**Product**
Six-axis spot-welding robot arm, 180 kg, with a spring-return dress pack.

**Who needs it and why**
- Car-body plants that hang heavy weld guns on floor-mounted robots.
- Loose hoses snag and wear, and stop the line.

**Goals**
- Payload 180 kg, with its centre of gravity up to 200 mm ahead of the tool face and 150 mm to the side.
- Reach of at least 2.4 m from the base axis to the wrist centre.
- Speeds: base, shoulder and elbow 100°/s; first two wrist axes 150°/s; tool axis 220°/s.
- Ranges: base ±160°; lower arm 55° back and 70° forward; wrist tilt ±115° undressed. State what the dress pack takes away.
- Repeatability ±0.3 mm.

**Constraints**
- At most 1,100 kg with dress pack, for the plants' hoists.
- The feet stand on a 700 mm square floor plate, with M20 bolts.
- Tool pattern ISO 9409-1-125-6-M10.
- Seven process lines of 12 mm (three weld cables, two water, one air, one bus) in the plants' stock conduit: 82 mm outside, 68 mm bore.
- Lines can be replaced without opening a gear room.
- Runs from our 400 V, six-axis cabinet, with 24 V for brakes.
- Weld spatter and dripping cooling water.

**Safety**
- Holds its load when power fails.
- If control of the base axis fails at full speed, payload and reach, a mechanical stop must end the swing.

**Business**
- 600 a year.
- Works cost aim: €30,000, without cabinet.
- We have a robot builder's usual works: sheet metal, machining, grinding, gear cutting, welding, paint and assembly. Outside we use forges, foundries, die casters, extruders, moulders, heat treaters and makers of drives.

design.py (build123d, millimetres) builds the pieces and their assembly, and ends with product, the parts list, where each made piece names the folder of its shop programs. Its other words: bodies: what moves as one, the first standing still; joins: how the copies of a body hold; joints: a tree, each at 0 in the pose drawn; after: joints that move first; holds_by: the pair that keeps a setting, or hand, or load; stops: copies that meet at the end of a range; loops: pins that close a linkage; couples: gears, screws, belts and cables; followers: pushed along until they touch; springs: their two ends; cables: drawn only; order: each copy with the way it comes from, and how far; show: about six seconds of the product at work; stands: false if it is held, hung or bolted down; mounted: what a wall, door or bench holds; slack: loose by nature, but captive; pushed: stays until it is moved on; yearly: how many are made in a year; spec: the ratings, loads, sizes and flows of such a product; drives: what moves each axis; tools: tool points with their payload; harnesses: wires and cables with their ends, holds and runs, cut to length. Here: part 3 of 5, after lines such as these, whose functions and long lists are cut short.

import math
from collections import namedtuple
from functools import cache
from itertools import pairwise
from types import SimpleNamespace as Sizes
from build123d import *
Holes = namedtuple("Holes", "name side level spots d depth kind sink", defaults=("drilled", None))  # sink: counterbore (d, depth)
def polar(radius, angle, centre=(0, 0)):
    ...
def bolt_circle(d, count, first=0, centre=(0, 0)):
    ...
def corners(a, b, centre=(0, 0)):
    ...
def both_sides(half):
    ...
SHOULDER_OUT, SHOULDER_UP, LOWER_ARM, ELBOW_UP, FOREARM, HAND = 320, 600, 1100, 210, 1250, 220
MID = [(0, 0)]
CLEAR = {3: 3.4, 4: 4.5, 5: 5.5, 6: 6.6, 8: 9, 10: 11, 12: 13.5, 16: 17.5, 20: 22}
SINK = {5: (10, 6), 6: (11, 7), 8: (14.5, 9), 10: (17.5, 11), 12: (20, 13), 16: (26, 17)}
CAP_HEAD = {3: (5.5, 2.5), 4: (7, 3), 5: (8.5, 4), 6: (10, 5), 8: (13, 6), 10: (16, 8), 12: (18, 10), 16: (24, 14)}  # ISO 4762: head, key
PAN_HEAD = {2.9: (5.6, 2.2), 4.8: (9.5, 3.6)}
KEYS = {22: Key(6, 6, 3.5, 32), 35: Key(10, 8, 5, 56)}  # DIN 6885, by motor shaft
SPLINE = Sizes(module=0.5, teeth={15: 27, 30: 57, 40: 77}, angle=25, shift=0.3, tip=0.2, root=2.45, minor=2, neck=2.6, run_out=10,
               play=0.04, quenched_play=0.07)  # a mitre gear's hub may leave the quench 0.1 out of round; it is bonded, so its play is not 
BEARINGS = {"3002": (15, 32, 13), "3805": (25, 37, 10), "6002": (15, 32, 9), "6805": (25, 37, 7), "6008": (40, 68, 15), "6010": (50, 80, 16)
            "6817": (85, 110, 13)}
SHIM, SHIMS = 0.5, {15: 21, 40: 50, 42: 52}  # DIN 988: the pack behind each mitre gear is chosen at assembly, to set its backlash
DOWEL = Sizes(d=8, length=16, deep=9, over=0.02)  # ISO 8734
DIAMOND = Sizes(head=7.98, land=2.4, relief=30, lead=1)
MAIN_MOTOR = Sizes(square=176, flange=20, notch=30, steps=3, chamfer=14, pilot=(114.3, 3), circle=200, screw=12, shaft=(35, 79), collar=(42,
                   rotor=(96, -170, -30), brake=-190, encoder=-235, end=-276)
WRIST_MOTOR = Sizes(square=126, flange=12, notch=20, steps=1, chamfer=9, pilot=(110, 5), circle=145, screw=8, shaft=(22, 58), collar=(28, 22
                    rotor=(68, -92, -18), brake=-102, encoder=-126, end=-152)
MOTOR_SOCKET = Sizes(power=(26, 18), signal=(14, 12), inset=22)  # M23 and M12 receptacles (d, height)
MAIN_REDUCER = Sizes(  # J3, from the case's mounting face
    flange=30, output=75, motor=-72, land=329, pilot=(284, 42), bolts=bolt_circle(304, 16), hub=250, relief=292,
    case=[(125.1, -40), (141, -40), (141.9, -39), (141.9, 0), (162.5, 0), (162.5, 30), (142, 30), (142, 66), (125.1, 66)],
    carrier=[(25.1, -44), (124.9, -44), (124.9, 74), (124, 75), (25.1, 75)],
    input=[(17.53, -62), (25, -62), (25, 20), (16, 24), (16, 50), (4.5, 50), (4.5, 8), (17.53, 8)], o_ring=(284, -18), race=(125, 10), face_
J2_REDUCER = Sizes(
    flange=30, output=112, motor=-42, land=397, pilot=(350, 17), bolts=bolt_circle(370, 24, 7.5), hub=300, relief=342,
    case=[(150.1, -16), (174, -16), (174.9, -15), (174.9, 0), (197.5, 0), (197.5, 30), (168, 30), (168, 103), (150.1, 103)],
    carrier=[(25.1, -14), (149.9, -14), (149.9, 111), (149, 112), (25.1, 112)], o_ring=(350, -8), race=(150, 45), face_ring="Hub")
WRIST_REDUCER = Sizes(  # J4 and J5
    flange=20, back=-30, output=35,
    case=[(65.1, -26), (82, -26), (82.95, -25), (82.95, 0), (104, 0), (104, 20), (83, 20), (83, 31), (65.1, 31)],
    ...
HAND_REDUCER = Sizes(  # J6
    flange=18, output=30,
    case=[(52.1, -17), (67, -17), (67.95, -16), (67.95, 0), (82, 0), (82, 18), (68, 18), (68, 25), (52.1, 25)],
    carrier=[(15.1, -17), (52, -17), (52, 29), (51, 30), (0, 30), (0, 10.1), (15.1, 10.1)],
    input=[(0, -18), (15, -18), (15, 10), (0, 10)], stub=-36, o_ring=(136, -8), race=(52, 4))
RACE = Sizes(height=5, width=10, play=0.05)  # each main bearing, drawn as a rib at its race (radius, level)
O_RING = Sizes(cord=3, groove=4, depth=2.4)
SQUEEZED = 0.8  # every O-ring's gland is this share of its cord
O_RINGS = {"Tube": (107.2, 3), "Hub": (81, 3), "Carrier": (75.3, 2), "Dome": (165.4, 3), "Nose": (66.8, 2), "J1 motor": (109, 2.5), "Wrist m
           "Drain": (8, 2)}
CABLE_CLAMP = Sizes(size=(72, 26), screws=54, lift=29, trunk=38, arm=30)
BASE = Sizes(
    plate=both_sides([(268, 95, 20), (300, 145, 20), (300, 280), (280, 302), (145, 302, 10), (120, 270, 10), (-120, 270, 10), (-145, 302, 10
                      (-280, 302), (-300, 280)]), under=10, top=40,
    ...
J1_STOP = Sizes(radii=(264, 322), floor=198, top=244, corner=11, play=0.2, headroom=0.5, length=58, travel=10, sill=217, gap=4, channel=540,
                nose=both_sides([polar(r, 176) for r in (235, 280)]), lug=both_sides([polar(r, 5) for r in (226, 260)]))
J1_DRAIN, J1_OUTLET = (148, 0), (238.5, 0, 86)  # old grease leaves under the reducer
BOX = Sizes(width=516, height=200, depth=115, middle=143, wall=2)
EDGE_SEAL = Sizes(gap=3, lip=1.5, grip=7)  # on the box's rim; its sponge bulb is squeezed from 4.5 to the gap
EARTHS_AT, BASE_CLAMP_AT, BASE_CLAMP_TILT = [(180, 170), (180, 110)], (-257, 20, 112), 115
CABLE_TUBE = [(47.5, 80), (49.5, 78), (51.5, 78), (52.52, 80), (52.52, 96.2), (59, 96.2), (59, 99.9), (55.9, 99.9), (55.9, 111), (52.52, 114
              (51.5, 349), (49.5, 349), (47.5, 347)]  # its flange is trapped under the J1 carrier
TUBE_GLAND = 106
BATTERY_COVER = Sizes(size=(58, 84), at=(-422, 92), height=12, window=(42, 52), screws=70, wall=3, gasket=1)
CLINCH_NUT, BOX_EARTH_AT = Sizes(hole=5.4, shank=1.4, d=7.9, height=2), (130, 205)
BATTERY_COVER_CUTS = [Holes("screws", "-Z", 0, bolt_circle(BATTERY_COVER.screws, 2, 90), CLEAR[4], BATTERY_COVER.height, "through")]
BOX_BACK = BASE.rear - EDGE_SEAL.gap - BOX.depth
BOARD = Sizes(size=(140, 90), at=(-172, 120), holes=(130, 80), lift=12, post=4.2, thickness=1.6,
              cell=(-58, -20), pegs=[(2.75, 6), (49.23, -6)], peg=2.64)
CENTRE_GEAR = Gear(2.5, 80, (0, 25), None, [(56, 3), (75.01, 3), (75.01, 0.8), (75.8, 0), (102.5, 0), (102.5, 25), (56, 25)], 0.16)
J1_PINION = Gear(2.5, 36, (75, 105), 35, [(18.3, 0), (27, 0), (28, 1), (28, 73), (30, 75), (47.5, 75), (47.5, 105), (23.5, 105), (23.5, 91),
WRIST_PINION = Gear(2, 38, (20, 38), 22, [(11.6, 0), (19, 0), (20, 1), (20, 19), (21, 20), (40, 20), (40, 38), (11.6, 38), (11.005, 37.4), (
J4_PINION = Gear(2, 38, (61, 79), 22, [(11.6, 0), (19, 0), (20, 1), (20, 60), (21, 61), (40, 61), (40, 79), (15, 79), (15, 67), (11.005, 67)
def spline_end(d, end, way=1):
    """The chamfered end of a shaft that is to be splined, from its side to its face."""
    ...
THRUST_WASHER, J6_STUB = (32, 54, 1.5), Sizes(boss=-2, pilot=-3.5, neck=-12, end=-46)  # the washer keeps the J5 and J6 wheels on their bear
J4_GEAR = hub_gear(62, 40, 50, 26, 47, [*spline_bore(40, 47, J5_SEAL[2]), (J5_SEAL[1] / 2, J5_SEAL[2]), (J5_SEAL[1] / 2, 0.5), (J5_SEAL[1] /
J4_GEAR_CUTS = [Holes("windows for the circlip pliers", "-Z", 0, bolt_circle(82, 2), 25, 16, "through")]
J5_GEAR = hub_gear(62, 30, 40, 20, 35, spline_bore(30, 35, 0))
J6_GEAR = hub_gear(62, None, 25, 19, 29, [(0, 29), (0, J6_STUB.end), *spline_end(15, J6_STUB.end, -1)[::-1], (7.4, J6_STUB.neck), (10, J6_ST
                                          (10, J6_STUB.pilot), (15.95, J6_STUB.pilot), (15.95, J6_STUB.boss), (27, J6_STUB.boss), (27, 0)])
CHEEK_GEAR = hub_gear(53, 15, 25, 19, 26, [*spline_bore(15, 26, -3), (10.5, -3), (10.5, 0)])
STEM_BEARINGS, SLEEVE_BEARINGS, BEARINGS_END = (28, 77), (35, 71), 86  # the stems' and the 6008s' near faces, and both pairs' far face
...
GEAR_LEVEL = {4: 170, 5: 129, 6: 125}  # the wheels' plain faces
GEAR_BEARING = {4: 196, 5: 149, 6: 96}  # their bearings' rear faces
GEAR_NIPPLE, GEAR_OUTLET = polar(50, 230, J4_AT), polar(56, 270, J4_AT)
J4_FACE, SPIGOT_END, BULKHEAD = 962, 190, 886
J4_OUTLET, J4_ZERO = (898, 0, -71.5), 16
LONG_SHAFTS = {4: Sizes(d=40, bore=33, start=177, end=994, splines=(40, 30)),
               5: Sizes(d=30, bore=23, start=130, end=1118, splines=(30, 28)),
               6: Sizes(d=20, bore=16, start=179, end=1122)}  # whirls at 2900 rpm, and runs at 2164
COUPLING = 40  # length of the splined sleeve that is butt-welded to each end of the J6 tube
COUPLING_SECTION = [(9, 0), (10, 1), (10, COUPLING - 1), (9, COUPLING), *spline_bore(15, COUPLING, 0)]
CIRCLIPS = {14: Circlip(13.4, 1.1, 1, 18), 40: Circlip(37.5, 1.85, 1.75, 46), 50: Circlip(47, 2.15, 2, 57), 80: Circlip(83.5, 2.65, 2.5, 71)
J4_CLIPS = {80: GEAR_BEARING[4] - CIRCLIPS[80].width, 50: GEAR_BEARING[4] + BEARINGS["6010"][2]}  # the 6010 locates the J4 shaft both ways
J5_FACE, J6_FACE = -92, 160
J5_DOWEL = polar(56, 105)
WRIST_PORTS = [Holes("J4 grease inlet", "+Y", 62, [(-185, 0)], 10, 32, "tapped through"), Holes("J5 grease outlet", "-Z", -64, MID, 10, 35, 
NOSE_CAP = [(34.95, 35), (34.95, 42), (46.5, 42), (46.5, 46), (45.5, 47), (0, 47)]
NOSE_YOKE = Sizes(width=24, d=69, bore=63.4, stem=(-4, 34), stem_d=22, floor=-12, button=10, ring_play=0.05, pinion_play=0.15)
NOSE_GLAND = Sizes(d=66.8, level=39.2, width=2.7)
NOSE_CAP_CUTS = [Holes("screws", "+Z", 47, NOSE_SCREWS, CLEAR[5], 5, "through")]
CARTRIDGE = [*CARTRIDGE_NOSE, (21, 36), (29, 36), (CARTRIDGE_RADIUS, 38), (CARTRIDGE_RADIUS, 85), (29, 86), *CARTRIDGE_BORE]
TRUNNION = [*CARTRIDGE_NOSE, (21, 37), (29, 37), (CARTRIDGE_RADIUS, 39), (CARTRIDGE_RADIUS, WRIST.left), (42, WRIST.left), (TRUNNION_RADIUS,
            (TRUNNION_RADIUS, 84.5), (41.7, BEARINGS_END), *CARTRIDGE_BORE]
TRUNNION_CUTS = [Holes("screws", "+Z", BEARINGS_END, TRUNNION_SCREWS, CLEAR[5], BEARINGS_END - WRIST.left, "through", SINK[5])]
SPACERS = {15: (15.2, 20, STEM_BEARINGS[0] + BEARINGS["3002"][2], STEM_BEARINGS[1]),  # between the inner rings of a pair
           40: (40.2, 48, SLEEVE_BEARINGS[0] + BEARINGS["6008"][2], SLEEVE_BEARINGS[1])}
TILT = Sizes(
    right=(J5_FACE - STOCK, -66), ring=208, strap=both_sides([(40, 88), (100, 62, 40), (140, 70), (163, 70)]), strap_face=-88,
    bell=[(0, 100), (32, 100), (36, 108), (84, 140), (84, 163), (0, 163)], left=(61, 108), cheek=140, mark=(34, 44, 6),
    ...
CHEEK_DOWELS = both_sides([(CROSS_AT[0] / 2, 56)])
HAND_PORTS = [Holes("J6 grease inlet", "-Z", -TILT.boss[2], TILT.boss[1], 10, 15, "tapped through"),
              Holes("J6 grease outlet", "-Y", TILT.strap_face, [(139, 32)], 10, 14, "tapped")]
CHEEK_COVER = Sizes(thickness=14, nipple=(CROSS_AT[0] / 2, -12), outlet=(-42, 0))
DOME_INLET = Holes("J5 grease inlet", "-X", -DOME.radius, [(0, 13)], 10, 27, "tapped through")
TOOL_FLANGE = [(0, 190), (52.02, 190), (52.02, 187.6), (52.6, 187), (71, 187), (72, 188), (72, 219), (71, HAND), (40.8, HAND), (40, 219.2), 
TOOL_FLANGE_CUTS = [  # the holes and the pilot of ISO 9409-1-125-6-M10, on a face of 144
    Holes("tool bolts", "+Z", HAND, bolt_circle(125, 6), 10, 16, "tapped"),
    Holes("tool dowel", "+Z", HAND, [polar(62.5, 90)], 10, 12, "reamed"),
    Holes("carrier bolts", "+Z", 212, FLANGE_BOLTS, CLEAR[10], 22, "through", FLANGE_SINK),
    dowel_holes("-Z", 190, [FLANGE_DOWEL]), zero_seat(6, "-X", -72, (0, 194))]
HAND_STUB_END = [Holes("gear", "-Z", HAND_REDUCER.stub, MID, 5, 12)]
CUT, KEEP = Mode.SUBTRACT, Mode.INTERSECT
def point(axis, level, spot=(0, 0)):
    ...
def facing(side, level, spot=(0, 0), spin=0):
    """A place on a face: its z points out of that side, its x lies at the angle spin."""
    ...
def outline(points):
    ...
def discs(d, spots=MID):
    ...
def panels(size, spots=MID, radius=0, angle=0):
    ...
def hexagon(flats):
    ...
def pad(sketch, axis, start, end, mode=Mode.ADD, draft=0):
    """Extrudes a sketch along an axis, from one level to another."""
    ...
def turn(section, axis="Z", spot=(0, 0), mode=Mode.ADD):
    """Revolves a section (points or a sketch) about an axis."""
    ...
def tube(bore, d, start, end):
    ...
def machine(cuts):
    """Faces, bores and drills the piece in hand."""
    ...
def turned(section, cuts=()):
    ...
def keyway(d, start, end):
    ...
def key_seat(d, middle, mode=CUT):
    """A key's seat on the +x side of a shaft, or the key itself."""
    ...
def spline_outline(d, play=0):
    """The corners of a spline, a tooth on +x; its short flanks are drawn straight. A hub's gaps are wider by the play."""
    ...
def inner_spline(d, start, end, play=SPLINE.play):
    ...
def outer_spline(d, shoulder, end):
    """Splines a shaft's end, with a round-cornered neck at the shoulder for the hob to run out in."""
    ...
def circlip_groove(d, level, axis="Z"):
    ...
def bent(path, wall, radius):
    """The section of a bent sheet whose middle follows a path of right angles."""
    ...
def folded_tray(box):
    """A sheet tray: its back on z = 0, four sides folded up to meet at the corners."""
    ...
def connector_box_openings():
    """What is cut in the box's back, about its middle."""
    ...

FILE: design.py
def battery_openings():
    """What is cut in the box's right side: (height from its middle, depth from its back)."""
    centre = (BATTERY_COVER.at[1] - BOX.middle, BATTERY_COVER.at[0] - BOX_BACK)
    with BuildSketch() as sketch:
        add(panels(BATTERY_COVER.window[::-1], [centre], 5))
        add(discs(CLINCH_NUT.hole, bolt_circle(BATTERY_COVER.screws, 2, 0, centre)))
    return sketch.sketch


def make_connector_box():
    with BuildPart() as box:
        folded_tray(BOX)
        pad(connector_box_openings(), "Z", 0, BOX.wall, CUT)
        pad(battery_openings(), "X", -BOX.width / 2, BOX.wall - BOX.width / 2, CUT)
    return box.part

def elbow_box_ears():
    """The ears on both sides: (height from the box's middle, depth from its front)."""
    b = ELBOW_BOX
    with BuildSketch() as sketch:
        add(panels((b.ear[1], 2 * b.ear[0]), [(b.middle[1] - z, b.depth) for z in b.ears], 4))
        add(discs(CLEAR[5], [(b.middle[1] - z, ELBOW_BOX_FRONT - x) for x, z in ELBOW_BOX_SCREWS]), mode=CUT)
    return sketch.sketch


def make_elbow_box():
    b = ELBOW_BOX
    with BuildPart() as box:
        folded_tray(b)
        for side in (1, -1):
            pad(elbow_box_ears(), "X", side * b.width / 2, side * (b.width / 2 - b.wall))
    return box.part


def make_battery_cover():
    c = BATTERY_COVER
    with BuildPart() as cover:
        pad(panels(c.size, radius=6), "Z", 0, c.height)
        pad(panels(c.window, radius=6), "Z", 0, c.height - c.wall, CUT)
        machine(BATTERY_COVER_CUTS)
    return cover.part


def make_battery_gasket():
    c = BATTERY_COVER
    with BuildPart() as gasket:
        pad(panels(c.size, radius=6), "Z", 0, c.gasket)
        pad(panels(c.window, radius=6), "Z", 0, c.gasket, CUT)
        machine(BATTERY_COVER_CUTS)
    return gasket.part


def make_battery_board():
    with BuildPart() as board:
        pad(panels(BOARD.size), "Z", 0, BOARD.thickness)
        pad(discs(3.2, corners(*BOARD.holes)), "Z", 0, BOARD.thickness, CUT)
        pad(Pos(BOARD.cell) * discs(BOARD.peg, BOARD.pegs), "Z", 0, BOARD.thickness, CUT)  # AA holder, Keystone 2460
    return board.part


def make_stop_pad():
    with BuildPart() as buffer:
        pad(panels(STOP_PAD.size, radius=4), "Z", 0, STOP_PAD.size[2])
        machine(STOP_PAD_CUTS)
    return buffer.part


# ================================================================ gears, shafts and pins
def flank(module, teeth, backlash, radii):
    """Points (radius, angle from the gap's middle) of a 20 degree involute."""
    pitch = module * teeth / 2
    base = pitch * math.cos(math.radians(20))

    def involute(r):
        angle = math.acos(min(base / r, 1))
        return math.tan(angle) - angle

    return [(r, math.degrees(math.pi / teeth / 2 + backlash / pitch / 2 + involute(r) - involute(pitch))) for r in radii]


def toothed_outline(gear):
    """All teeth of a spur gear; one stands on +x."""
    pitch, step = gear.module * gear.teeth / 2, 360 / gear.teeth
    side = flank(gear.module, gear.teeth, gear.backlash, [pitch + gear.module * k for k in (-1.25, -0.2, 1)])
    edges = []
    for k in range(gear.teeth):
        rising, falling = [polar(r, (k - 0.5) * step + a) for r, a in side], [polar(r, (k + 0.5) * step - a) for r, a in reversed(side)]
        edges += [Edge.make_three_point_arc(*rising), Edge.make_line(rising[-1], falling[0]), Edge.make_three_point_arc(*falling),
                  Edge.make_line(falling[-1], polar(side[0][0], (k + 0.5) * step + side[0][1]))]
    return Face(Wire(edges))


def spur_gear(gear, cuts=()):
    rim = gear.module * (gear.teeth / 2 - 2)
    with BuildPart() as wheel:
        turn([(min(r, rim), z) for r, z in gear.section])
        if gear.bore:
            (keyway if gear.bore in KEYS else inner_spline)(gear.bore, min(z for _, z in gear.section), max(z for _, z in gear.section))
        machine(cuts)
        pad(Face(toothed_outline(gear).outer_wire(), [Wire.make_circle(rim - 1)]), "Z", *gear.face)
    return wheel.part


def make_centre_gear():
    return spur_gear(CENTRE_GEAR, CENTRE_GEAR_CUTS)


def make_j1_pinion():
    return spur_gear(J1_PINION)


def make_j4_pinion():
    return spur_gear(J4_PINION)


def make_wrist_pinion():
    return spur_gear(WRIST_PINION)


def make_j4_gear():
    blank = spur_gear(J4_GEAR, J4_GEAR_CUTS)
    with BuildPart() as wheel:
        add(blank)
        circlip_groove(50, J4_CLIPS[50] - GEAR_LEVEL[4])
    return wheel.part


def make_j5_gear():
    return spur_gear(J5_GEAR)


def make_j6_gear():
    blank = spur_gear(J6_GEAR)
    with BuildPart() as wheel:
        add(blank)
        outer_spline(15, J6_STUB.neck, J6_STUB.end)
    return wheel.part


def make_cheek_gear():
    return spur_gear(CHEEK_GEAR)


def mitre_toe(gear):
    """The teeth's size at their small end, as a share of that at the heel."""
    return 1 - gear.face / (gear.module * gear.teeth / math.sqrt(2))


def mitre_section(gear):
    """The blank, with the cones' apex at the origin."""
    pitch, step, toe = gear.module * gear.teeth / 2, gear.module / math.sqrt(2), mitre_toe(gear)
    tip, root = (pitch + step, pitch - step), (pitch - 1.6 * step, pitch + 1.6 * step)
    front = toe * root[1] + gear.dish
    nose, crown, slope = toe * tip[1] + gear.topped[0], tip[0] - gear.topped[1], tip[0] / tip[1]
    teeth = [(2 * pitch * toe - nose, nose), (nose * slope, nose), (crown, crown / slope), (crown, 2 * pitch - crown)]
    return [(gear.bore, front), (toe * root[0] - gear.dish, front), *teeth, root, (gear.hub, root[1]), *gear.body]


def mitre_gap(gear, heights):
    """One flank of the gap on +x, on the back cone, at heights above the pitch line (modules)."""
    cone = gear.module * gear.teeth / math.sqrt(2)
    side = flank(gear.module, gear.teeth * math.sqrt(2), MITRE_BACKLASH, [cone + gear.module * h for h in heights])
    return [Vector(0, b, gear.module * gear.teeth) + Vector(1, 0, -1).normalized() * a for a, b in (polar(*p) for p in side)]


def mitre_teeth(gear):
    side = mitre_gap(gear, MITRE_FLANK)
    heel = [p * 1.1 for p in side + [Vector(p.X, -p.Y, p.Z) for p in reversed(side)]]
    toe = [p * 0.6 for p in heel]
    walls = [heel, toe] + [[heel[k - 1], heel[k], toe[k], toe[k - 1]] for k in range(len(heel))]
    gap = Solid(Shell([Face(Wire.make_polygon(wall)) for wall in walls]))  # tapers to the apex
    with PolarLocations(0, gear.teeth, 180 / gear.teeth):
        add(gap, mode=CUT)


def make_large_mitre_gear():
    with BuildPart() as sleeve:
        turn(mitre_section(LARGE_MITRE))
        circlip_groove(40, BEARINGS_END)
        inner_spline(30, BEARINGS_END, SLEEVE.end, SPLINE.quenched_play)
        mitre_teeth(LARGE_MITRE)
    return sleeve.part


def make_small_mitre_gear():
    with BuildPart() as wheel:
        turn(mitre_section(SMALL_MITRE))
        inner_spline(15, 0, J6_SHOULDER, SPLINE.quenched_play)
        mitre_teeth(SMALL_MITRE)
    return wheel.part


def make_mitre_shaft():
    with BuildPart() as shaft:
        turn(mitre_section(MITRE_SHAFT))
        circlip_groove(14, STEM.clip)
        outer_spline(15, BEARINGS_END, STEM.end)
        mitre_teeth(MITRE_SHAFT)
    return shaft.part


def make_j5_input_shaft():
    with BuildPart() as shaft:
        turn(mitre_section(J5_INPUT_SHAFT))
        outer_spline(40, J5_INPUT.neck, J5_INPUT.end)
        mitre_teeth(J5_INPUT_SHAFT)
    return shaft.part


def tube_splines(shaft):
    """(shoulder, end) of a long shaft's two splines."""
    return [(end - way * (length + SPLINE.run_out), end) for way, end, length in zip((-1, 1), (shaft.start, shaft.end), shaft.splines)]


def splined_tube(shaft):
    (rear, start), (front, end) = tube_splines(shaft)
    r, tip = shaft.d / 2, (shaft.d - SPLINE.tip) / 2
    with BuildPart() as piece:
        turn([(shaft.bore / 2, start), *spline_end(shaft.d, start, -1)[::-1], (tip, rear), (r, rear + 1), (r, front - 1), (tip, front),
              *spline_end(shaft.d, end), (shaft.bore / 2, end)])
        outer_spline(shaft.d, rear, start)
        outer_spline(shaft.d, front, end)
    return piece.part


def make_j4_shaft():
    return splined_tube(LONG_SHAFTS[4])


def make_j5_shaft():
    return splined_tube(LONG_SHAFTS[5])


def make_j6_shaft():
    shaft = LONG_SHAFTS[6]
    return turned(tube(shaft.bore, shaft.d, shaft.start, shaft.end))


def make_spline_coupling():
    with BuildPart() as sleeve:
        turn(COUPLING_SECTION)
        inner_spline(15, 0, COUPLING)
    return sleeve.part


def make_small_spacer():
    return turned(tube(*SPACERS[15]))


def make_large_spacer():
    return turned(tube(*SPACERS[40]))


def pin_section(pin):
    r, (head, height) = BALANCER.pin / 2 - 0.02, pin.head
    return [(0, -pin.length), (r - 1, -pin.length), (r, 2 - pin.length), (r, 0), (head / 2, 0), (head / 2, height - 2), (head / 2 - 2, height), (0, height)]


def pin_cuts(pin):
    return [Holes("keeper screws", "+Z", pin.head[1], pin.screws, CLEAR[6], pin.head[1], "through", SINK[6])]


def make_crank_pin():
    return turned(pin_section(CRANK_PIN), pin_cuts(CRANK_PIN))


def make_anchor_pin():
    return turned(pin_section(ANCHOR_PIN), pin_cuts(ANCHOR_PIN))


def make_cable_tube():
    with BuildPart() as sleeve:
        turn(CABLE_TUBE)
        turn(tube(O_RINGS["Tube"][0], 120, TUBE_GLAND - O_RING.groove / 2, TUBE_GLAND + O_RING.groove / 2), mode=CUT)
    return sleeve.part


def make_bearing_cartridge():
    return turned(CARTRIDGE)


def make_trunnion_cartridge():
    return turned(TRUNNION, TRUNNION_CUTS)


def nose_cap_section():
    """The cap before it is grooved and milled: the yoke's recess ends at the button's face."""
    y = NOSE_YOKE
    button, horns = y.pinion_play - mitre_section(MITRE_SHAFT)[0][1], y.ring_play - SLEEVE_BEARINGS[0]
    return [(0, button), (y.bore / 2, button), (y.bore / 2, horns), (y.d / 2, horns), (y.d / 2, y.stem[1]), *NOSE_CAP]


def make_nose_cap():
    g, y = NOSE_GLAND, NOSE_YOKE
    with BuildPart() as cap:
        turn(nose_cap_section())
        turn(tube(y.stem_d, y.d, *y.stem), mode=CUT)
        turn(tube(y.button, y.bore, -SLEEVE_BEARINGS[0], y.floor), mode=CUT)
        pad(panels((y.d, y.d), bolt_circle(y.d + y.width, 2)), "Z", -SLEEVE_BEARINGS[0], y.stem[0], CUT)
        turn(tube(g.d, g.d + 4, g.level - g.width / 2, g.level + g.width / 2), mode=CUT)
        machine(NOSE_CAP_CUTS)
    return cap.part


def make_tool_flange():
    return turned(TOOL_FLANGE, TOOL_FLANGE_CUTS)


# ================================================================ dress pack
def upper_half(level):
    split(bisect_by=Plane.XY.offset(level), keep=Keep.TOP)


def hose_rib(x):
    """A rib about x that lies in a valley of the hose."""
    r, half = HOSE_D / 2, MOULDED.rib / 2
    side = [(r - VALLEY.depth + 0.3, half - 0.2), (r, half, MOULDED.root), (r, 2 * half), (r + MOULDED.wall / 2, 2 * half)]
    turn(Pos(0, x) * outline(both_sides(side)), "X")


def ball(d, mode=Mode.ADD):
    Sphere(d / 2, rotation=(0, 90, 0), mode=mode)


def between_ribs(near, far, thickness, start, end, draft=MOULDED.rib_draft):
    """The section of the room between two upright ribs, which have that thickness at z = 0."""
    low, high = (thickness / 2 - z * math.tan(math.radians(draft)) for z in (start, end))
    return outline([(near + low, start), (far - low, start), (far - high, end), (near + high, end)])


@cache
def clamp_pockets(clamp):
    """The rooms between a clamp's shell, flange, ribs and webs, with their corners rounded."""
    m, top = MOULDED, clamp.rim + 10
    with BuildSketch() as section:
        Rectangle(clamp.bore + 2 * m.wall, 2 * clamp.width)
        if clamp is HOLDER:
            Circle((BALL.d + BALL.play) / 2 + m.wall)
            fillet([v for v in section.vertices() if 1 < abs(v.Y) < clamp.width / 2], 2 * m.wall)
        split(bisect_by=Plane.YZ)
    with BuildPart() as shell:
        turn(section.sketch, "X")
    pockets = []
    for ribs in pairwise((-clamp.width, *clamp.ribs, clamp.width)):
        inner = max(map(abs, ribs)) < clamp.width
        for webs in pairwise((-top, *clamp.webs * inner, top)):
            with BuildPart() as pocket:
                pad(between_ribs(*ribs, m.rib, m.wall, top), "Y", -top, top)
                pad(between_ribs(*webs, m.rib, m.wall, top), "X", -top, top, KEEP)
                add(shell.part, mode=CUT)
                fillet(pocket.edges() - pocket.edges().group_by(Axis.Z)[-1], m.corner)
            pockets.append(pocket.part)
    return pockets


def clamp_half(clamp, footed):
    """A ribbed half shell about x; the footed one stands on its ribs and screw posts."""
    m, pockets = MOULDED, clamp_pockets(clamp)
    height, reach = clamp.foot if footed else clamp.rim, max(clamp.rim, *[y + m.boss / 2 for _, y in clamp.screws]) + 1
    square = outline([(-clamp.rim, 0), (clamp.rim, 0), (clamp.rim - 2, height, 8), (2 - clamp.rim, height, 8)])
    with BuildPart() as half:
        pad(square if footed else discs(2 * clamp.rim - 0.2), "X", -clamp.width, clamp.width)
        pad(panels((2 * clamp.width, 3 * reach)), "Z", 0, m.wall)
        pad(panels((clamp.width + 1, 2 * reach), radius=3), "Z", 0, height, KEEP, m.draft)
        add(pockets, mode=CUT)
        pad(discs(m.boss, clamp.screws), "Z", 0, clamp.foot if footed else m.cap_boss, draft=m.draft)
        pad(discs(clamp.bore), "X", -clamp.width, clamp.width, CUT)
        if clamp is HOLDER:
            ball(BALL.d + BALL.play, CUT)
        if clamp.bore == HOSE_D:
            hose_rib(0)
        pad(discs(CLEAR[6] + 1.2, clamp.screws), "Z", 0, clamp.rim + 2, CUT, 0.55)
        if not footed:
            pad(discs(m.boss + 2, clamp.screws), "Z", clamp.rim, m.cap_boss, CUT, m.draft)
        upper_half(clamp.gap)
    return half.part


def make_clamp_foot():
    return clamp_half(HOSE_CLAMP, True)


def make_clamp_cap():
    return clamp_half(HOSE_CLAMP, False)


def make_guide_half():
    with BuildPart() as posts:
        pad(discs(MOULDED.boss - 1.5, GUIDE_POSTS), "Z", 0, GUIDE.foot, draft=MOULDED.draft)
        pad(discs(GUIDE.bore + MOULDED.wall), "X", -GUIDE.width, GUIDE.width, CUT)
    shell = clamp_half(GUIDE, False)
    with BuildPart() as half:
        add([shell, posts.part])
        pad(discs(4.1, GUIDE_POSTS), "Z", GUIDE.foot, GUIDE.foot - MOULDED.pilot, CUT, 0.55)  # pilots for tapping screws 4.8
    return half.part


def make_holder_foot():
    return clamp_half(HOLDER, True)


def make_holder_cap():
    return clamp_half(HOLDER, False)


def ring_screw_holes(ring):
    """Two like halves screw together: a clearance hole on one side, a pilot on the other."""
    near, far = both_sides([ring.screw])
    pad(discs(3.2, [near]), "Z", 0, ring.seat, CUT)
    pad(discs(6.6, [near]), "Z", HEAD_ROOM, ring.seat, CUT, 0.6)
    pad(discs(2.3, [far]), "Z", 0, ring.pilot, CUT)
    upper_half(RING_GAP)


def make_wear_ring_half():
    w, r = WEAR_RING, HOSE_D / 2
    with BuildSketch() as section:
        with BuildLine():
            ThreePointArc((w.lip, -w.length / 2), (w.crown, 0), (w.lip, w.length / 2))
            Polyline((w.lip, w.length / 2), (r, w.length / 2 + 0.3), (r, -w.length / 2 - 0.3), (w.lip, -w.length / 2))
        make_face()
    with BuildPart() as half:
        turn(section.sketch, "X")
        for side in (1, -1):  # cored out beside the band that grips the hose
            turn([(radius, side * x) for radius, x in w.hollow], "X", mode=CUT)
        hose_rib(0)
        ring_screw_holes(w)
    return half.part


def make_spring_seat_half():
    s = SPRING_SEAT
    with BuildPart() as half:
        pad(panels(s.ears, [(s.screw[0], 0)], 1), "Z", 0, s.seat, draft=MOULDED.draft)  # these run in the retractor's seam
        pad(discs(s.boss, both_sides([s.screw])[1:]), "Z", 0, s.pilot, draft=MOULDED.draft)
        pad(discs(HOSE_D), "X", 0, SEAT_FACE, CUT)
        turn(s.section, "X")
        for x in VALLEY.seat:
            hose_rib(x)
        ring_screw_holes(s)
    return half.part


def make_ball_sleeve_half():
    b, m, r = BALL, MOULDED, HOSE_D / 2
    crests = {**dict.fromkeys(b.ribs, r - VALLEY.depth + 0.3), **dict(b.walls)}  # four ribs grip the hose, three the strain relief
    inside, rooms = b.d - 2 * m.wall, []
    for ribs in pairwise((-b.d, *crests, b.d)):
        with BuildPart() as room:
            pad(between_ribs(*ribs, b.rib, -m.wall, b.d / 2, -m.rib_draft), "Y", -b.d, b.d)
            if math.hypot(sum(ribs), HOSE_D) < inside:
                ball(inside, KEEP)
            else:
                pad(discs(HOSE_D), "X", -b.d, b.d, KEEP)
            fillet(room.edges() - room.edges().group_by(Axis.Z)[0], m.root)
        rooms.append(room.part)
    with BuildPart() as bosses:
        for d, spot in zip(b.bosses, both_sides([b.screw])):
            pad(discs(d, [spot]), "Z", 0, b.d / 2, draft=-m.rib_draft)
        ball(b.d - m.wall, KEEP)
    with BuildSketch() as section:
        Circle(b.d / 2)
        split(bisect_by=Plane.YZ)
        add(outline([(0, b.ends[0] - 0.8), (r + m.wall, b.ends[0]), (r + m.wall, b.ends[1]), (0, b.ends[1] + 0.8)]))
        fillet(section.vertices().filter_by_position(Axis.Y, b.ends[0] + 1, b.ends[1] - 1), m.wall)  # where the necks leave the ball
    with BuildPart() as half:
        turn(section.sketch, "X")
        upper_half(0)
        add(rooms, mode=CUT)
        for x, crest in crests.items():
            pad(discs(2 * crest), "X", x - 2, x + 2, CUT)
        add(bosses.part)
        pad(discs(b.well, both_sides([b.screw])[1:]), "Z", HEAD_ROOM, b.pilot, CUT, 0.6)
        ring_screw_holes(b)
    return half.part


def retractor_barrel(inset, lid, end):
    """The spring barrel with its seam, and on the lid the spine and the hollow latch housings."""
    r = RETRACTOR
    (rear, front, width, top), radius = r.ridge, r.radius - inset
    latches = [(x, side * r.latch_out) for x in r.latches for side in (1, -1)][1:]
    with BuildPart() as barrel:
        turn(tube(0, 2 * radius, r.rear + inset, end), "X")
        pad(panels((r.collar[1] - r.rear - 2 * inset - 2, r.seam[0] - 2 * inset), [((r.collar[1] + r.rear) / 2, 0)]), "Z", -1, r.seam[1] - inset, draft=2)
        if lid:
            pad(panels((front - rear - 2 * inset, width - 2 * inset), [((rear + front) / 2, 0)], 6 - inset), "Z", 40, top - inset, draft=2)
            pad(panels((r.latch[0] - 2 * inset, r.latch[1] - 2 * inset), latches, 7 - inset), "Z", 30, r.latch[2] - inset, draft=2)
        lengthwise = barrel.edges().filter_by(Axis.X).filter_by(lambda edge: edge.center().Z > 0)
        roots = lengthwise.filter_by(lambda edge: math.hypot(edge.center().Y, edge.center().Z) < radius + 1)
        fillet(lengthwise - roots if inset else roots, r.wall / 2)  # the moulding's inside corners
        if lid and not inset:
            pad(panels(r.thumb, latches, 3), "Z", r.latch[2], r.latch[2] + r.thumb[2], draft=5)
    return barrel.part


def retractor_form(inset, lid):
    """Half of the retractor's outside, or with an inset the room in it: spring barrel, loop tray and inlet."""
    r = RETRACTOR
    with BuildSketch() as plan:
        with BuildLine():
            ThreePointArc((r.rear, 0), (r.rear - r.loop, r.loop), (r.rear, 2 * r.loop))
            Line((r.rear, 2 * r.loop), (r.notch[1], 2 * r.loop))
            ThreePointArc((r.notch[1], 2 * r.loop), (r.notch[0], r.loop), (r.notch[1], 0))
            Line((r.notch[1], 0), (r.rear, 0))
        make_face()
        offset(amount=r.margin - inset)
    through = 40 if inset else 0
    barrel = retractor_barrel(inset, lid, r.front + through)
    with BuildPart() as form:
        pad(plan.sketch, "Z", -10, r.half - inset)
        fillet(form.edges().group_by(Axis.Z)[-1], r.round - inset)
        add(barrel)
        turn(tube(0, 2 * (r.collar[0] - inset), r.collar[1] + inset, r.collar[2] - inset), "X")
        turn(tube(0, 2 * (r.inlet[0] - inset), r.inlet[1], r.inlet[2] + through), "X", (2 * r.loop, 0))
        turn(tube(0, 2 * (r.inlet_collar[0] - inset), r.inlet_collar[1] + inset, r.inlet[2] - r.wall - inset), "X", (2 * r.loop, 0))
        for x in () if inset else r.beads:
            half, crest = r.bead[0] / 2, r.radius + r.bead[1]
            turn([(r.radius - 1, x - half), (crest, x - half / 2), (crest, x + half / 2), (r.radius - 1, x + half)], "X")
        upper_half(-1 if inset else 0)
    return form.part


@cache
def retractor_room(lid):
    with BuildPart() as room:
        add(retractor_form(RETRACTOR.wall, lid))
        beside = both_sides([(STROKE_END + RETRACTOR.stop / 2, RETRACTOR.radius - RETRACTOR.wall + 5)])
        pad(panels((RETRACTOR.stop, 9.9), beside), "Z", -1, RETRACTOR.seam[1], CUT, 1)  # end the stroke, outside the spring's smooth barrel
        if not lid:
            groove = RETRACTOR.inlet_collar[0] - RETRACTOR.wall
            pad(discs(PEG.d, [(PEG.inlet, 2 * RETRACTOR.loop)]), "Z", groove + 1, groove - PEG.height, CUT, MOULDED.draft)
    return room.part


def tied_bosses(bosses, d, height):
    """Screw bosses that stand off the shell, each on a tab and a rib."""
    m, r = MOULDED, RETRACTOR
    for spot, toward in bosses.items():
        pad(panels((2 * r.tab, r.tab), [polar(r.tab / 2 + 3, toward, spot)], 5, toward), "Z", 0, m.wall, draft=m.draft)
        pad(panels((2 * r.tab, m.rib), [polar(r.tab, toward, spot)], angle=toward), "Z", 0, 0.8 * height, draft=0.6)
    pad(discs(d, bosses), "Z", 0, height, draft=m.draft)


def rear_block():
    """The square housing round the screw at the loop's end."""
    m, r = MOULDED, RETRACTOR
    (length, width, height), toward = r.block, r.lugs[r.block_at]
    middle = [polar(r.tab / 3, toward, r.block_at)]
    pad(panels((length, width), middle, 5, toward), "Z", 0, height, draft=m.draft)
    pad(panels((length - 2 * m.rib, width - 2 * m.rib), middle, 2.5, toward), "Z", height, m.wall, CUT, m.draft)


def retractor_feet():
    return {(x, y): -90 if y > 0 else 90 for x, y in RETRACTOR.feet}


def make_retractor_lid():
    r = RETRACTOR
    with BuildPart() as lid:
        add(retractor_form(0, True))
        rear_block()
        tied_bosses(r.lugs, r.boss, r.lug)
        tied_bosses(retractor_feet(), MOULDED.boss, r.lug)
        add(retractor_room(True), mode=CUT)
        pad(discs(CLEAR[6] + 0.4, r.feet), "Z", 0, r.lug, CUT, 0.6)
        pad(discs(CLEAR[5] + 0.2, r.lugs), "Z", 0, r.lug, CUT, 0.6)
    return lid.part


def make_retractor_tray():
    r, m = RETRACTOR, MOULDED
    with BuildPart() as tray:
        add(retractor_form(0, False))
        rear_block()
        tied_bosses(r.lugs, r.boss - 1, r.lug)
        tied_bosses(retractor_feet(), r.post, r.stand)
        add(retractor_room(False), mode=CUT)
        pad(discs(CLEAR[6] + 2.4, r.feet), "Z", 0, r.stand, CUT, m.draft)
        pad(discs(3.8, r.lugs), "Z", 0, r.lug, CUT)
        mirror(about=Plane.XY, mode=Mode.REPLACE)
    return tray.part


def make_return_spring():
    return turned(tube(SPRING.outer - 2 * SPRING.wire, SPRING.outer, 0, SPRING_ENDS[1] - SPRING_ENDS[0]))


def make_trumpet():
    return turned(TRUMPET)


def make_inlet_sleeve():
    return turned(INLET_SLEEVE, INLET_PEG_HOLE)


def make_strain_relief():
    with BuildPart() as insert:
        pad(discs(INSERT.d), "Z", 0, INSERT.thickness)
        pad(discs(INSERT.hole, INSERT.holes), "Z", 0, INSERT.thickness, CUT)
    return insert.part


def step_clamp_screws(step):
    return [(step.clamp + x, y) for x, y in (GUIDE_POSTS if step.guide else HOSE_CLAMP.screws)]


def step_bracket(step):
    t = STEP.wall
    with BuildPart() as bracket:
        pad(bent([(-step.foot, t / 2), (0, t / 2), (0, step.rise - t / 2), (step.shelf, step.rise - t / 2)], t, STEP.radius), "Y", -STEP.width / 2, STEP.width / 2)
        ends = bracket.edges().filter_by(Axis.Z).group_by(Axis.X)
        fillet(ends[0] + ends[-1], STEP.corner)
        pad(discs(CLEAR[8], step.screws), "Z", 0, t, CUT)
        pad(discs(CLEAR[5 if step.guide else 6], step_clamp_screws(step)), "Z", step.rise - t, step.rise, CUT)
    return bracket.part


def make_tail_bracket():
    return step_bracket(TAIL_STEP)


def make_low_bracket():
    return step_bracket(LOW_STEP)


def make_high_bracket():
    return step_bracket(HIGH_STEP)


def make_bridge_floor():
    b = BRIDGE
    with BuildPart() as plate:
        pad(panels((b.floor[1] - b.floor[0], b.width), [(sum(b.floor) / 2, 0)]), "Z", 0, b.wall)
        pad(discs(CLEAR[8], b.screws), "Z", 0, b.wall, CUT)
    return plate.part


def make_bridge_web():
    with BuildPart() as plate:
        pad(panels((BRIDGE.width, BRIDGE_TOP - ELBOW.top - 2 * BRIDGE.wall)), "Z", 0, BRIDGE.wall)
    return plate.part


def make_bridge_top():
    b = BRIDGE
    with BuildPart() as plate:
        pad(panels((b.top[1] - b.top[0], b.width), [(sum(b.top) / 2, 0)]), "Z", 0, b.wall)
        pad(panels(b.ear, [(x, 0) for x, _ in BRIDGE_FEET[:2]], 6), "Z", 0, b.wall)
        pad(discs(CLEAR[6], BRIDGE_FEET + b.spare), "Z", 0, b.wall, CUT)
        pad(discs(18, b.screws), "Z", 0, b.wall, CUT)  # the driver's way to the floor's screws
    return plate.part


def make_bridge_front():
    b = BRIDGE
    with BuildPart() as plate:
        pad(panels(b.front, [b.front_at], 6), "Z", 0, b.wall)
        pad(discs(CLEAR[6], BRIDGE_CLAMP_SCREWS), "Z", 0, b.wall, CUT)
    return plate.part

def collar_outline(armed):
    c = COLLAR
    with BuildSketch() as sketch:
        Circle(c.outer / 2)
        Rectangle(2 * c.lug[0], 2 * c.lug[1])
        if armed:
            add(outline(c.arm + [(-p[0], *p[1:]) for p in reversed(c.arm)]))
        fillet([v for v in sketch.vertices() if abs(math.hypot(v.X, v.Y) - c.outer / 2) < 0.01 and v.Y > 1], c.root)
        Circle(c.bore / 2, mode=CUT)
        with Locations((0, MOULDED.split)):
            Rectangle(3 * c.lug[0], c.outer, align=(Align.CENTER, Align.MAX), mode=CUT)
    return sketch.sketch


def make_collar_arm():
    with BuildPart() as half:
        pad(collar_outline(True), "Z", 0, COLLAR.thickness)
        machine(COLLAR_ARM_CUTS)
    return half.part


def make_collar_strap():
    with BuildPart() as half:
        pad(collar_outline(False), "Z", 0, COLLAR.thickness)
        machine(COLLAR_STRAP_CUTS)
    return half.part


def make_holder_rod():
    return turned(ROD_SECTION)


def make_rod_saddle():
    s = SADDLE
    with BuildPart() as saddle:
        pad(panels(s.plate, radius=8), "Z", HOLDER.foot, HOLDER.foot + s.plate[2])
        pad(panels(s.boss, radius=4), "Z", HOLDER.foot, s.rod - MOULDED.split)
        pad(discs(ROD.d, [(0, s.rod)]), "Y", -s.plate[1], s.plate[1], CUT)
        machine(SADDLE_CUTS)
    return saddle.part


def make_rod_cap():
    s = SADDLE
    with BuildPart() as cap:
        pad(panels(s.boss, radius=4), "Z", s.rod + MOULDED.split, s.rod + s.cap)
        pad(discs(ROD.d, [(0, s.rod)]), "Y", -s.plate[1], s.plate[1], CUT)
        machine(ROD_CAP_CUTS)
    return cap.part


# ================================================================ bought parts
@cache
def cap_screw(d, length):
    head, key = CAP_HEAD[d]
    with BuildPart() as screw:
        turn([(0, -length), (d / 2, -length), (d / 2, 0), (head / 2, 0), (head / 2, d), (0, d)])
        pad(hexagon(key), "Z", d / 2, d, CUT)
    return screw.part


@cache
def tapping_screw(d, length):
    head, height = PAN_HEAD[d]
    return turned([(0, -length), (d / 2, -length), (d / 2, 0), (head / 2, 0), (head / 2, height / 2), (head / 3, height), (0, height)])


def hex_part(flats, length, thread, depth, stud=0):
    """A nut or a spacer; the stud points down."""
    with BuildPart() as piece:
        pad(hexagon(flats), "Z", 0, length)
        pad(discs(thread), "Z", length - depth, length, CUT)
        if stud:
            pad(discs(thread), "Z", -stud, 0)
    return piece.part


def grease_nipple():
    with BuildPart() as nipple:  # DIN 71412 A
        turn([(0, -9), (5, -9), (5, 0), (3.5, 5), (2.4, 8), (3.25, 10), (2, 12.5), (0, 12.5)])
        pad(hexagon(11), "Z", 0, 5)
    return nipple.part


def edge_seal():
    s, size = EDGE_SEAL, (BOX.width, BOX.height)
    with BuildPart() as rim:
        pad(panels(size), "Z", 0, BOX.depth)
        pad(panels([side - 2 * BOX.wall for side in size]), "Z", 0, BOX.depth, CUT)
    with BuildPart() as seal:
        pad(panels([side + 2 * s.lip for side in size], radius=s.lip), "Z", BOX.depth - s.grip, BOX.depth + s.gap)
        pad(panels([side - 2 * (BOX.wall + s.lip) for side in size]), "Z", 0, BOX.depth + s.gap, CUT)
        add(rim.part, mode=CUT)
    return seal.part


@cache
def bearing(name, outer):
    bore, d, width = BEARINGS[name]
    r, play = (bore + 0.4 * (d - bore)) / 2, RACE.play * outer  # the balls are drawn as a rib of the inner ring
    near, far, back = 0.35 * width - play, 0.65 * width + play, (d if outer else bore) / 2
    return turned([(back, 0), *[(r + play + rise, z) for rise, z in ((0, 0), (0, near), (1, near), (1, far), (0, far), (0, width))], (back, width)])


def oil_seal(bore, d, width):
    r, rim = bore / 2, d / 2
    return turned([(r + 1, 0), (rim, 0), (rim, width), (rim - 2, width), (rim - 2, 2), (r + 3, 2), (r + 2.5, width - 1), (r - 0.1, width - 2)])


def torus(bore, cord):
    with BuildPart() as ring:
        Torus((bore + cord) / 2, cord / 2)
    return ring.part


def o_ring(reducer):
    return torus(reducer.o_ring[0] - 2 * O_RING.depth, O_RING.cord)


def face_groove(name, level, way):
    bore, cord = O_RINGS[name]
    turn(tube(bore - cord / 3, bore + 7 * cord / 3, level, level + way * SQUEEZED * cord), mode=CUT)


def washer(bore, d, thickness):
    return turned(tube(bore, d, 0, thickness))


def diamond_pin():
    """Its shank points down from z = 0; its head bears on two lands, at +y and -y."""
    p, shank, top = DIAMOND, (DOWEL.d + DOWEL.over) / 2, DOWEL.length - DOWEL.deep
    r, slope = p.head / 2, math.tan(math.radians(p.relief))
    waist = p.land / 2 + slope * math.sqrt(r ** 2 - (p.land / 2) ** 2)
    with BuildPart() as pin:
        turn([(0, 0), (r, 0), (r, top - p.lead), (r - p.lead / 2, top), (0, top)])
        pad(outline([(waist, 0), (0, waist / slope), (-waist, 0), (0, -waist / slope)]), "Z", 0, top, KEEP)
        turn(tube(0, 2 * shank, -DOWEL.deep, 0))
    return pin.part


def shim(d):
    return washer(d + 0.1, SHIMS[d], SHIM)


@cache
def set_screw(d, length):
    with BuildPart() as screw:
        turn(tube(0, d, -length, 0))
        pad(hexagon(d / 2), "Z", -0.4 * length, 0, CUT)
    return screw.part


@cache
def lock_nut():
    with BuildPart() as nut:  # ISO 7040 M6
        pad(hexagon(10), "Z", 0, 5.2)
        turn([(0, 5.2), (4.7, 5.2), (4, 7), (0, 7)])
        pad(discs(6), "Z", 0, 7, CUT)
    return nut.part


def clinch_nut():
    n = CLINCH_NUT
    return turned([(2, -n.shank), (n.hole / 2 + 0.02, -n.shank), (n.hole / 2 + 0.02, 0), (n.d / 2, 0), (n.d / 2, n.height), (2, n.height)])


def circlip(d):
    """It lies in the middle of a groove that begins at z = 0."""
    c = CIRCLIPS[d]
    with BuildPart() as ring:
        turn(tube(*sorted((c.groove, c.rim)), (c.width - c.thickness) / 2, (c.width + c.thickness) / 2))
        pad(panels((d, 3), [(-d / 2, 0)]), "Z", 0, c.width, CUT)
    return ring.part


def motor_outline(motor):
    """A square frame, its corners ribbed and notched for the mounting screws."""
    half, inner = motor.square / 2, motor.square / 2 - motor.notch
    ribs = [(half - 4 * (k + down), inner - 4 * (2 * (motor.steps - k) - 1 - down)) for k in range(motor.steps) for down in (0, 1)] + [(inner + 4, inner)]
    quarter = ribs + [(b, a) for a, b in reversed(ribs)]
    return outline([polar(math.hypot(a, b), math.degrees(math.atan2(b, a)) + turn_) for turn_ in (0, 90, 180, 270) for a, b in quarter])


def motor_sockets(motor):
    """The mouths of the power and the encoder socket, on the frame's +x side."""
    half = motor.square / 2
    return (half + MOTOR_SOCKET.power[1], 0, motor.brake + MOTOR_SOCKET.inset), (half + MOTOR_SOCKET.signal[1], 0, (motor.encoder + motor.end) / 2)


def motor_stator(motor):
    mouth = motor_sockets(motor)[0]
    with BuildPart() as stator:
        pad(panels((motor.square, motor.square), radius=motor.chamfer), "Z", -motor.flange, 0)
        pad(motor_outline(motor), "Z", motor.brake, -motor.flange)
        pad(discs(motor.pilot[0] - 0.03), "Z", 0, motor.pilot[1])
        pad(discs(MOTOR_SOCKET.power[0], [mouth[1:]]), "X", motor.square / 2, mouth[0])
        pad(discs(CLEAR[motor.screw], bolt_circle(motor.circle, 4, 45)), "Z", -motor.flange, 0, CUT)
        pad(discs(motor.rotor[0] + 2), "Z", motor.rotor[1] - 1, motor.rotor[2] + 1, CUT)
        pad(discs(motor.collar[0] + 0.1), "Z", motor.brake, motor.pilot[1], CUT)
    return stator.part


def motor_rotor(motor, cuts):
    d, length = motor.shaft
    with BuildPart() as rotor:
        pad(discs(motor.rotor[0]), "Z", *motor.rotor[1:])
        pad(discs(motor.collar[0]), "Z", motor.encoder - 8, motor.collar[1])
        pad(discs(d), "Z", 0, length)
        key_seat(d, length - KEYS[d].length / 2 - 2, Mode.ADD)
        machine(cuts)
    return rotor.part


def motor_brake(motor):
    with BuildPart() as brake:
        pad(motor_outline(motor), "Z", motor.encoder, motor.brake)
        chamfer(brake.edges().group_by(Axis.Z)[-1], 1)
        pad(discs(motor.collar[0] + 1), "Z", motor.encoder, motor.brake, CUT)
    return brake.part


def motor_encoder(motor):
    mouth = motor_sockets(motor)[1]
    with BuildPart() as encoder:
        pad(motor_outline(motor), "Z", motor.end, motor.encoder)
        chamfer(encoder.edges().group_by(Axis.Z)[0], 2)
        pad(discs(MOTOR_SOCKET.signal[0], [mouth[1:]]), "X", motor.square / 2, mouth[0])
        pad(discs(motor.rotor[0]), "Z", motor.end + 6, motor.encoder, CUT)
    return encoder.part


def main_bearing(reducer, play):
    radius, level = reducer.race
    return tube(2 * radius - 2, 2 * (radius + RACE.height + play), level - play, level + RACE.width + play)


def reducer_carrier(reducer, cuts, sealed=()):
    with BuildPart() as carrier:
        turn(reducer.carrier)
        turn(main_bearing(reducer, 0))
        for level in sealed:
            face_groove(reducer.face_ring, level, -math.copysign(1, level))
        machine(cuts)
    return carrier.part


def reducer_case(reducer, cuts):
    d, level = reducer.o_ring
    with BuildPart() as case:
        turn(reducer.case)
        turn(main_bearing(reducer, RACE.play), mode=CUT)
        turn(tube(d - 2 * O_RING.depth, d, level - O_RING.groove / 2, level + O_RING.groove / 2), mode=CUT)
        machine(cuts)
    return case.part


def reducer_input(reducer, bore):
    levels = [z for _, z in reducer.input]
    with BuildPart() as piece:
        turn(reducer.input)
        if bore in KEYS:
            keyway(bore, min(levels), levels[-1])
        else:
            inner_spline(bore, min(levels), max(levels))
    return piece.part


def hand_reducer_input():
    r = HAND_REDUCER
    with BuildPart() as piece:
        pad(outline(spline_outline(15)), "Z", r.stub, r.input[0][1])
        pad(discs(15 - SPLINE.tip), "Z", r.stub, r.input[0][1], KEEP)
        turn(r.input)
        machine(HAND_STUB_END)
    return piece.part


def spring_eye(level):
    pad(discs(BALANCER.eye[0], [(0, level)]), "Y", -BALANCER.eye[1] / 2, BALANCER.eye[1] / 2)
    pad(discs(BALANCER.pin + 0.02, [(0, level)]), "Y", -BALANCER.eye[1] / 2, BALANCER.eye[1] / 2, CUT)


def gas_spring_rod():
    b = BALANCER
    with BuildPart() as rod:
        pad(discs(b.neck), "Z", 25, b.collar[1])
        pad(discs(b.collar[0]), "Z", *b.collar[1:])
        pad(discs(b.rod), "Z", b.collar[2], b.barrel[1] + b.guide + 10)
        pad(discs(b.piston), "Z", b.barrel[1] + b.guide + 2, b.barrel[1] + b.guide + 18)
        pad(discs(b.rod - 16), "Z", b.collar[2] + 10, b.barrel[1] + b.guide + 18, CUT)  # the gas fills the rod too
        spring_eye(0)
    return rod.part


def gas_spring_cylinder():
    b, (d, start, end) = BALANCER, BALANCER.barrel
    with BuildPart() as cylinder:
        turn([(0, start), (d / 2, start), (d / 2, end - 4), (d / 2 - 4, end), (b.neck / 2, end), (b.neck / 2, b.crank + b.anchor - 25), (0, b.crank + b.anchor - 25)])
        pad(discs(b.rod + 0.1), "Z", start, start + b.guide, CUT)
        pad(discs(b.piston + 0.1), "Z", start + b.guide, end - 16, CUT)
        spring_eye(b.crank + b.anchor)
    return cylinder.part


def bellows():
    b = BELLOWS
    first = b.start + b.cuff
    inside = [(b.grip, b.start), (b.grip, first)] + [(b.crest if k % 2 else b.root, first + k * b.pitch / 2) for k in range(1, 2 * b.folds + 1)]
    return turned(inside + [(max(r, b.root) + b.wall, z) for r, z in reversed(inside)])


def cable_clamp(bore):
    """One of a clamp's two like halves."""
    c = CABLE_CLAMP
    with BuildPart() as clamp:
        pad(panels(c.size, radius=4), "Z", 0, c.lift)
        pad(discs(bore, [(0, c.lift)]), "Y", -c.size[1], c.size[1], CUT)
        pad(discs(CLEAR[6], bolt_circle(c.screws, 2)), "Z", 0, 2 * c.lift, CUT)
    return clamp.part


def panel_socket(s):
    with BuildPart() as socket:
        pad(panels(s.flange, radius=4), "Z", 0, s.thickness)
        pad(panels(s.body, radius=3), "Z", -s.inside, s.out)
        pad(panels([size - 6 for size in s.body], radius=2), "Z", s.out - 14, s.out, CUT)
        pad(discs(CLEAR[4], corners(*s.screws)), "Z", 0, s.thickness, CUT)
    return socket.part


def upper_hose():
    """The length of hose that the spring keeps taut."""
    h, r = UPPER_HOSE, HOSE_D / 2
    valley = outline(both_sides([(r - VALLEY.depth, VALLEY.floor / 2), (r + 1, VALLEY.floor / 2 + VALLEY.flare)]))
    with BuildPart() as hose:
        with BuildLine(Plane.XZ):
            Line((h.start, 0), (h.sag_from, 0))
            down = TangentArc((h.sag_from, 0), ((h.sag_from + h.sag_to) / 2, -h.sag / 2), tangent=(1, 0))
            TangentArc(down @ 1, (h.sag_to, -h.sag), tangent=down % 1)
            Line((h.sag_to, -h.sag), (h.end, -h.sag))
        with BuildSketch(Plane.YZ.offset(h.start)):
            Circle(HOSE_D / 2)
            Circle(HOSE_BORE / 2, mode=CUT)
        sweep()
        pad(discs(HOSE_BORE + 2), "X", h.start, h.start + INSERT.thickness)  # the lines are potted in its end
        for x, z in [(h.start + x, 0) for x in VALLEY.seat] + [(x, -h.sag) for x in WEAR_RING.spots]:
            turn(Pos(0, x) * valley, "X", (0, z), CUT)
    return hose.part


# ================================================================ places
def meshing(spin, teeth, toward, other):
    """The angle at which a gear with `other` teeth meshes, seen `toward` from the first."""
    return toward + 180 + 180 / other - (spin - toward) * teeth / other


def along(level):
    return Pos(0, 0, level)


def screws(frame, side, level, spots, d, length):
    return [frame * facing(side, level, spot) * (cap_screw if d in CAP_HEAD else tapping_screw)(d, length) for spot in spots]


def diamond_seat(frame, side, level, centre, at):
    """A diamond pin stands with its relief on the line to the pilot or dowel that centres the piece."""
    return frame * facing(side, level, at, math.degrees(math.atan2(at[1] - centre[1], at[0] - centre[0])))


def face_ring(frame, side, level, name):
    """An O-ring in a gland that rises from a level toward one side."""
    return frame * facing(side, level) * along(SQUEEZED * O_RINGS[name][1] / 2) * torus(*O_RINGS[name])


FLOOR = Rot(0, 0, -90)
SHOULDER = FLOOR * Pos(SHOULDER_OUT, 0, SHOULDER_UP)
UPPER = SHOULDER * Pos(0, 0, LOWER_ARM)
FORE_LINE = UPPER * Pos(0, 0, ELBOW_UP)
CENTRE = FORE_LINE * Pos(FOREARM, 0, 0)
FLIP = Rot(180, 0, 0)

MAIN_SEATS = [SHOULDER * facing("-Y", J2_FACE, spin=180), UPPER * facing("-Y", J3_FACE, spin=180)]
WRIST_SEATS = [FORE_LINE * facing("+X", J4_FACE), CENTRE * facing("-Y", J5_FACE)]
HAND_SEAT = CENTRE * facing("+X", J6_FACE)
HUB_FLOORS = [SHOULDER * facing("-Y", J2_OUTPUT - HUB_WEB), UPPER * facing("-Y", J3_OUTPUT - HUB_WEB)]
MAIN_STATORS = [FLOOR * facing("-Z", TURRET.top, J1_MOTOR_AT, J1_MOTOR_ANGLE - 90)] + [
    seat * along(unit.motor) for seat, unit in zip(MAIN_SEATS, (J2_REDUCER, MAIN_REDUCER))]
INPUT_GEARS = [stator * along(-MAIN_REDUCER.motor) for stator in MAIN_STATORS[1:]]
MAIN_ROTORS = [FLOOR * facing("-Z", TURRET.top, J1_MOTOR_AT, meshing(0, CENTRE_GEAR.teeth, J1_MOTOR_ANGLE, J1_PINION.teeth))] + MAIN_STATORS[1:]
PINION_SPIN = {j: meshing(0, J4_GEAR.teeth, angle, J4_PINION.teeth) for j, angle in WRIST_MOTOR_ANGLES.items()}
WRIST_STATORS = [UPPER * facing("+X", GEAR_COVER.back, WRIST_MOTORS_AT[j], sockets) for j, sockets in ((4, 0), (5, 0), (6, 270))]
WRIST_ROTORS = [UPPER * facing("+X", GEAR_COVER.back, WRIST_MOTORS_AT[j], PINION_SPIN[j]) for j in (4, 5, 6)]
PINION_SEAT = Pos(0, 0, WRIST_MOTOR.collar[1])
J1_PINION_END = MAIN_ROTORS[0] * along(MAIN_MOTOR.collar[1] + J1_PINION.section[-2][1])
PINION_ENDS = [rotor * PINION_SEAT * along(end) for rotor, end in zip(WRIST_ROTORS, (J4_PINION.section[-2][1], WRIST_PINION.face[1], WRIST_PINION.face[1]))]
SHAFT_LINE = FORE_LINE * facing("+X", 0)
J5_LINE = CENTRE * facing("-Y", 0, spin=180 / LARGE_MITRE.teeth)
CROSS_SPIN = meshing(180 / SMALL_MITRE.teeth, CHEEK_GEAR.teeth, 0, CHEEK_GEAR.teeth)
CROSS_LINES = [CENTRE * facing("+Y", 0, spin=180 / SMALL_MITRE.teeth), CENTRE * facing("+Y", 0, CROSS_AT, CROSS_SPIN)]
PINION_LINE = CENTRE * facing("-X", 0)
STEM_LINES = [PINION_LINE, *CROSS_LINES]
HEAD_BEARINGS, TAIL_BEARINGS = ([line * along(level) for line in STEM_LINES] for level in STEM_BEARINGS)
LARGE_BEARINGS = [SHAFT_LINE * along(GEAR_BEARING[5])] + [PINION_LINE * along(level) for level in SLEEVE_BEARINGS]
HUB_BEARINGS = [line * along(TILT.left[1]) for line in CROSS_LINES]
J6_LINE = CENTRE * facing("+X", 0, spin=CROSS_SPIN + 180 / SMALL_MITRE.teeth)
J6_GEAR_FRONT = J6_LINE * facing("-Z", CROSS_AT[0] + mitre_section(SMALL_MITRE)[0][1])
DOWELLED = [(UPPER, "-X", ELBOW.back, *GEAR_COVER.dowels), (CENTRE, "+Y", TILT.left[1], *CHEEK_DOWELS), (FORE_LINE, "+X", ELBOW.front, *FOREARM_DOWELS)]
DOWEL_SEATS = [frame * facing(side, level, at) for frame, side, level, at, _ in DOWELLED]
DIAMOND_SEATS = [diamond_seat(*face) for face in DOWELLED] + [diamond_seat(WRIST_SEATS[1], "-Z", WRIST_REDUCER.back, *MID, J5_DOWEL)]
SWING_STOP, TROUGH_TOP = FLOOR * along(J1_STOP.floor), FLOOR * along(J1_STOP.top)
ANCHOR = FLOOR * Pos(point("Y", BALANCER.plane, ANCHOR_AT)) * Rot(0, 90 - BALANCER.angle, 0)
PIN_SEATS = [SHOULDER * facing("-Y", CHEEK_FACE, CRANK_AT), FLOOR * facing("-Y", TURRET.clevis_sides[0], ANCHOR_AT)]
CHEEK_OUTSIDE = TILT.left[1] + CHEEK_COVER.thickness
WRIST_INLET, WRIST_OUTLET, HAND_INLET, HAND_OUTLET = (CENTRE * facing(port.side, port.level, port.spots[0]) for port in WRIST_PORTS + HAND_PORTS)
DOME_RIM = WRIST_SEATS[1] * along(WRIST_REDUCER.flange)
NIPPLE_SEATS = [FLOOR * facing("+Z", TURRET.top, J1_NIPPLE), FLOOR * facing("+Y", J2_MOTOR_FACE, J2_NIPPLE),
                UPPER * facing("+Y", ELBOW_CLAMP_AT[1], J3_NIPPLE), UPPER * facing("-X", GEAR_COVER.back, GEAR_NIPPLE),
                CENTRE * facing("+Y", CHEEK_OUTSIDE, CHEEK_COVER.nipple), WRIST_INLET, HAND_INLET,
                DOME_RIM * facing(DOME_INLET.side, DOME_INLET.level, DOME_INLET.spots[0])]
PLUG_SEATS = [FLOOR * facing("+X", J1_OUTLET[0], J1_OUTLET[1:]), *HUB_FLOORS, UPPER * facing("-X", GEAR_COVER.back, GEAR_OUTLET),
              CENTRE * facing("+Y", CHEEK_OUTSIDE, CHEEK_COVER.outlet), WRIST_OUTLET, HAND_OUTLET,
              FORE_LINE * facing("-Z", J4_OUTLET[2], J4_OUTLET[:2])]  # each room's outlet is opened while it is greased
EARTH_SEATS = [*[FLOOR * facing("-X", BASE.rear, at) for at in EARTHS_AT], FLOOR * facing("-X", SPINE_CLAMP_AT[0], TURRET_EARTH_AT),
               UPPER * facing("+Y", ELBOW_CLAMP_AT[1], ELBOW_EARTH_AT)]
TRUNK_CLAMPS = [FLOOR * facing("-X", at[0], at[1:], tilt) for at, tilt in ((BASE_CLAMP_AT, BASE_CLAMP_TILT), (SPINE_CLAMP_AT, 0))]
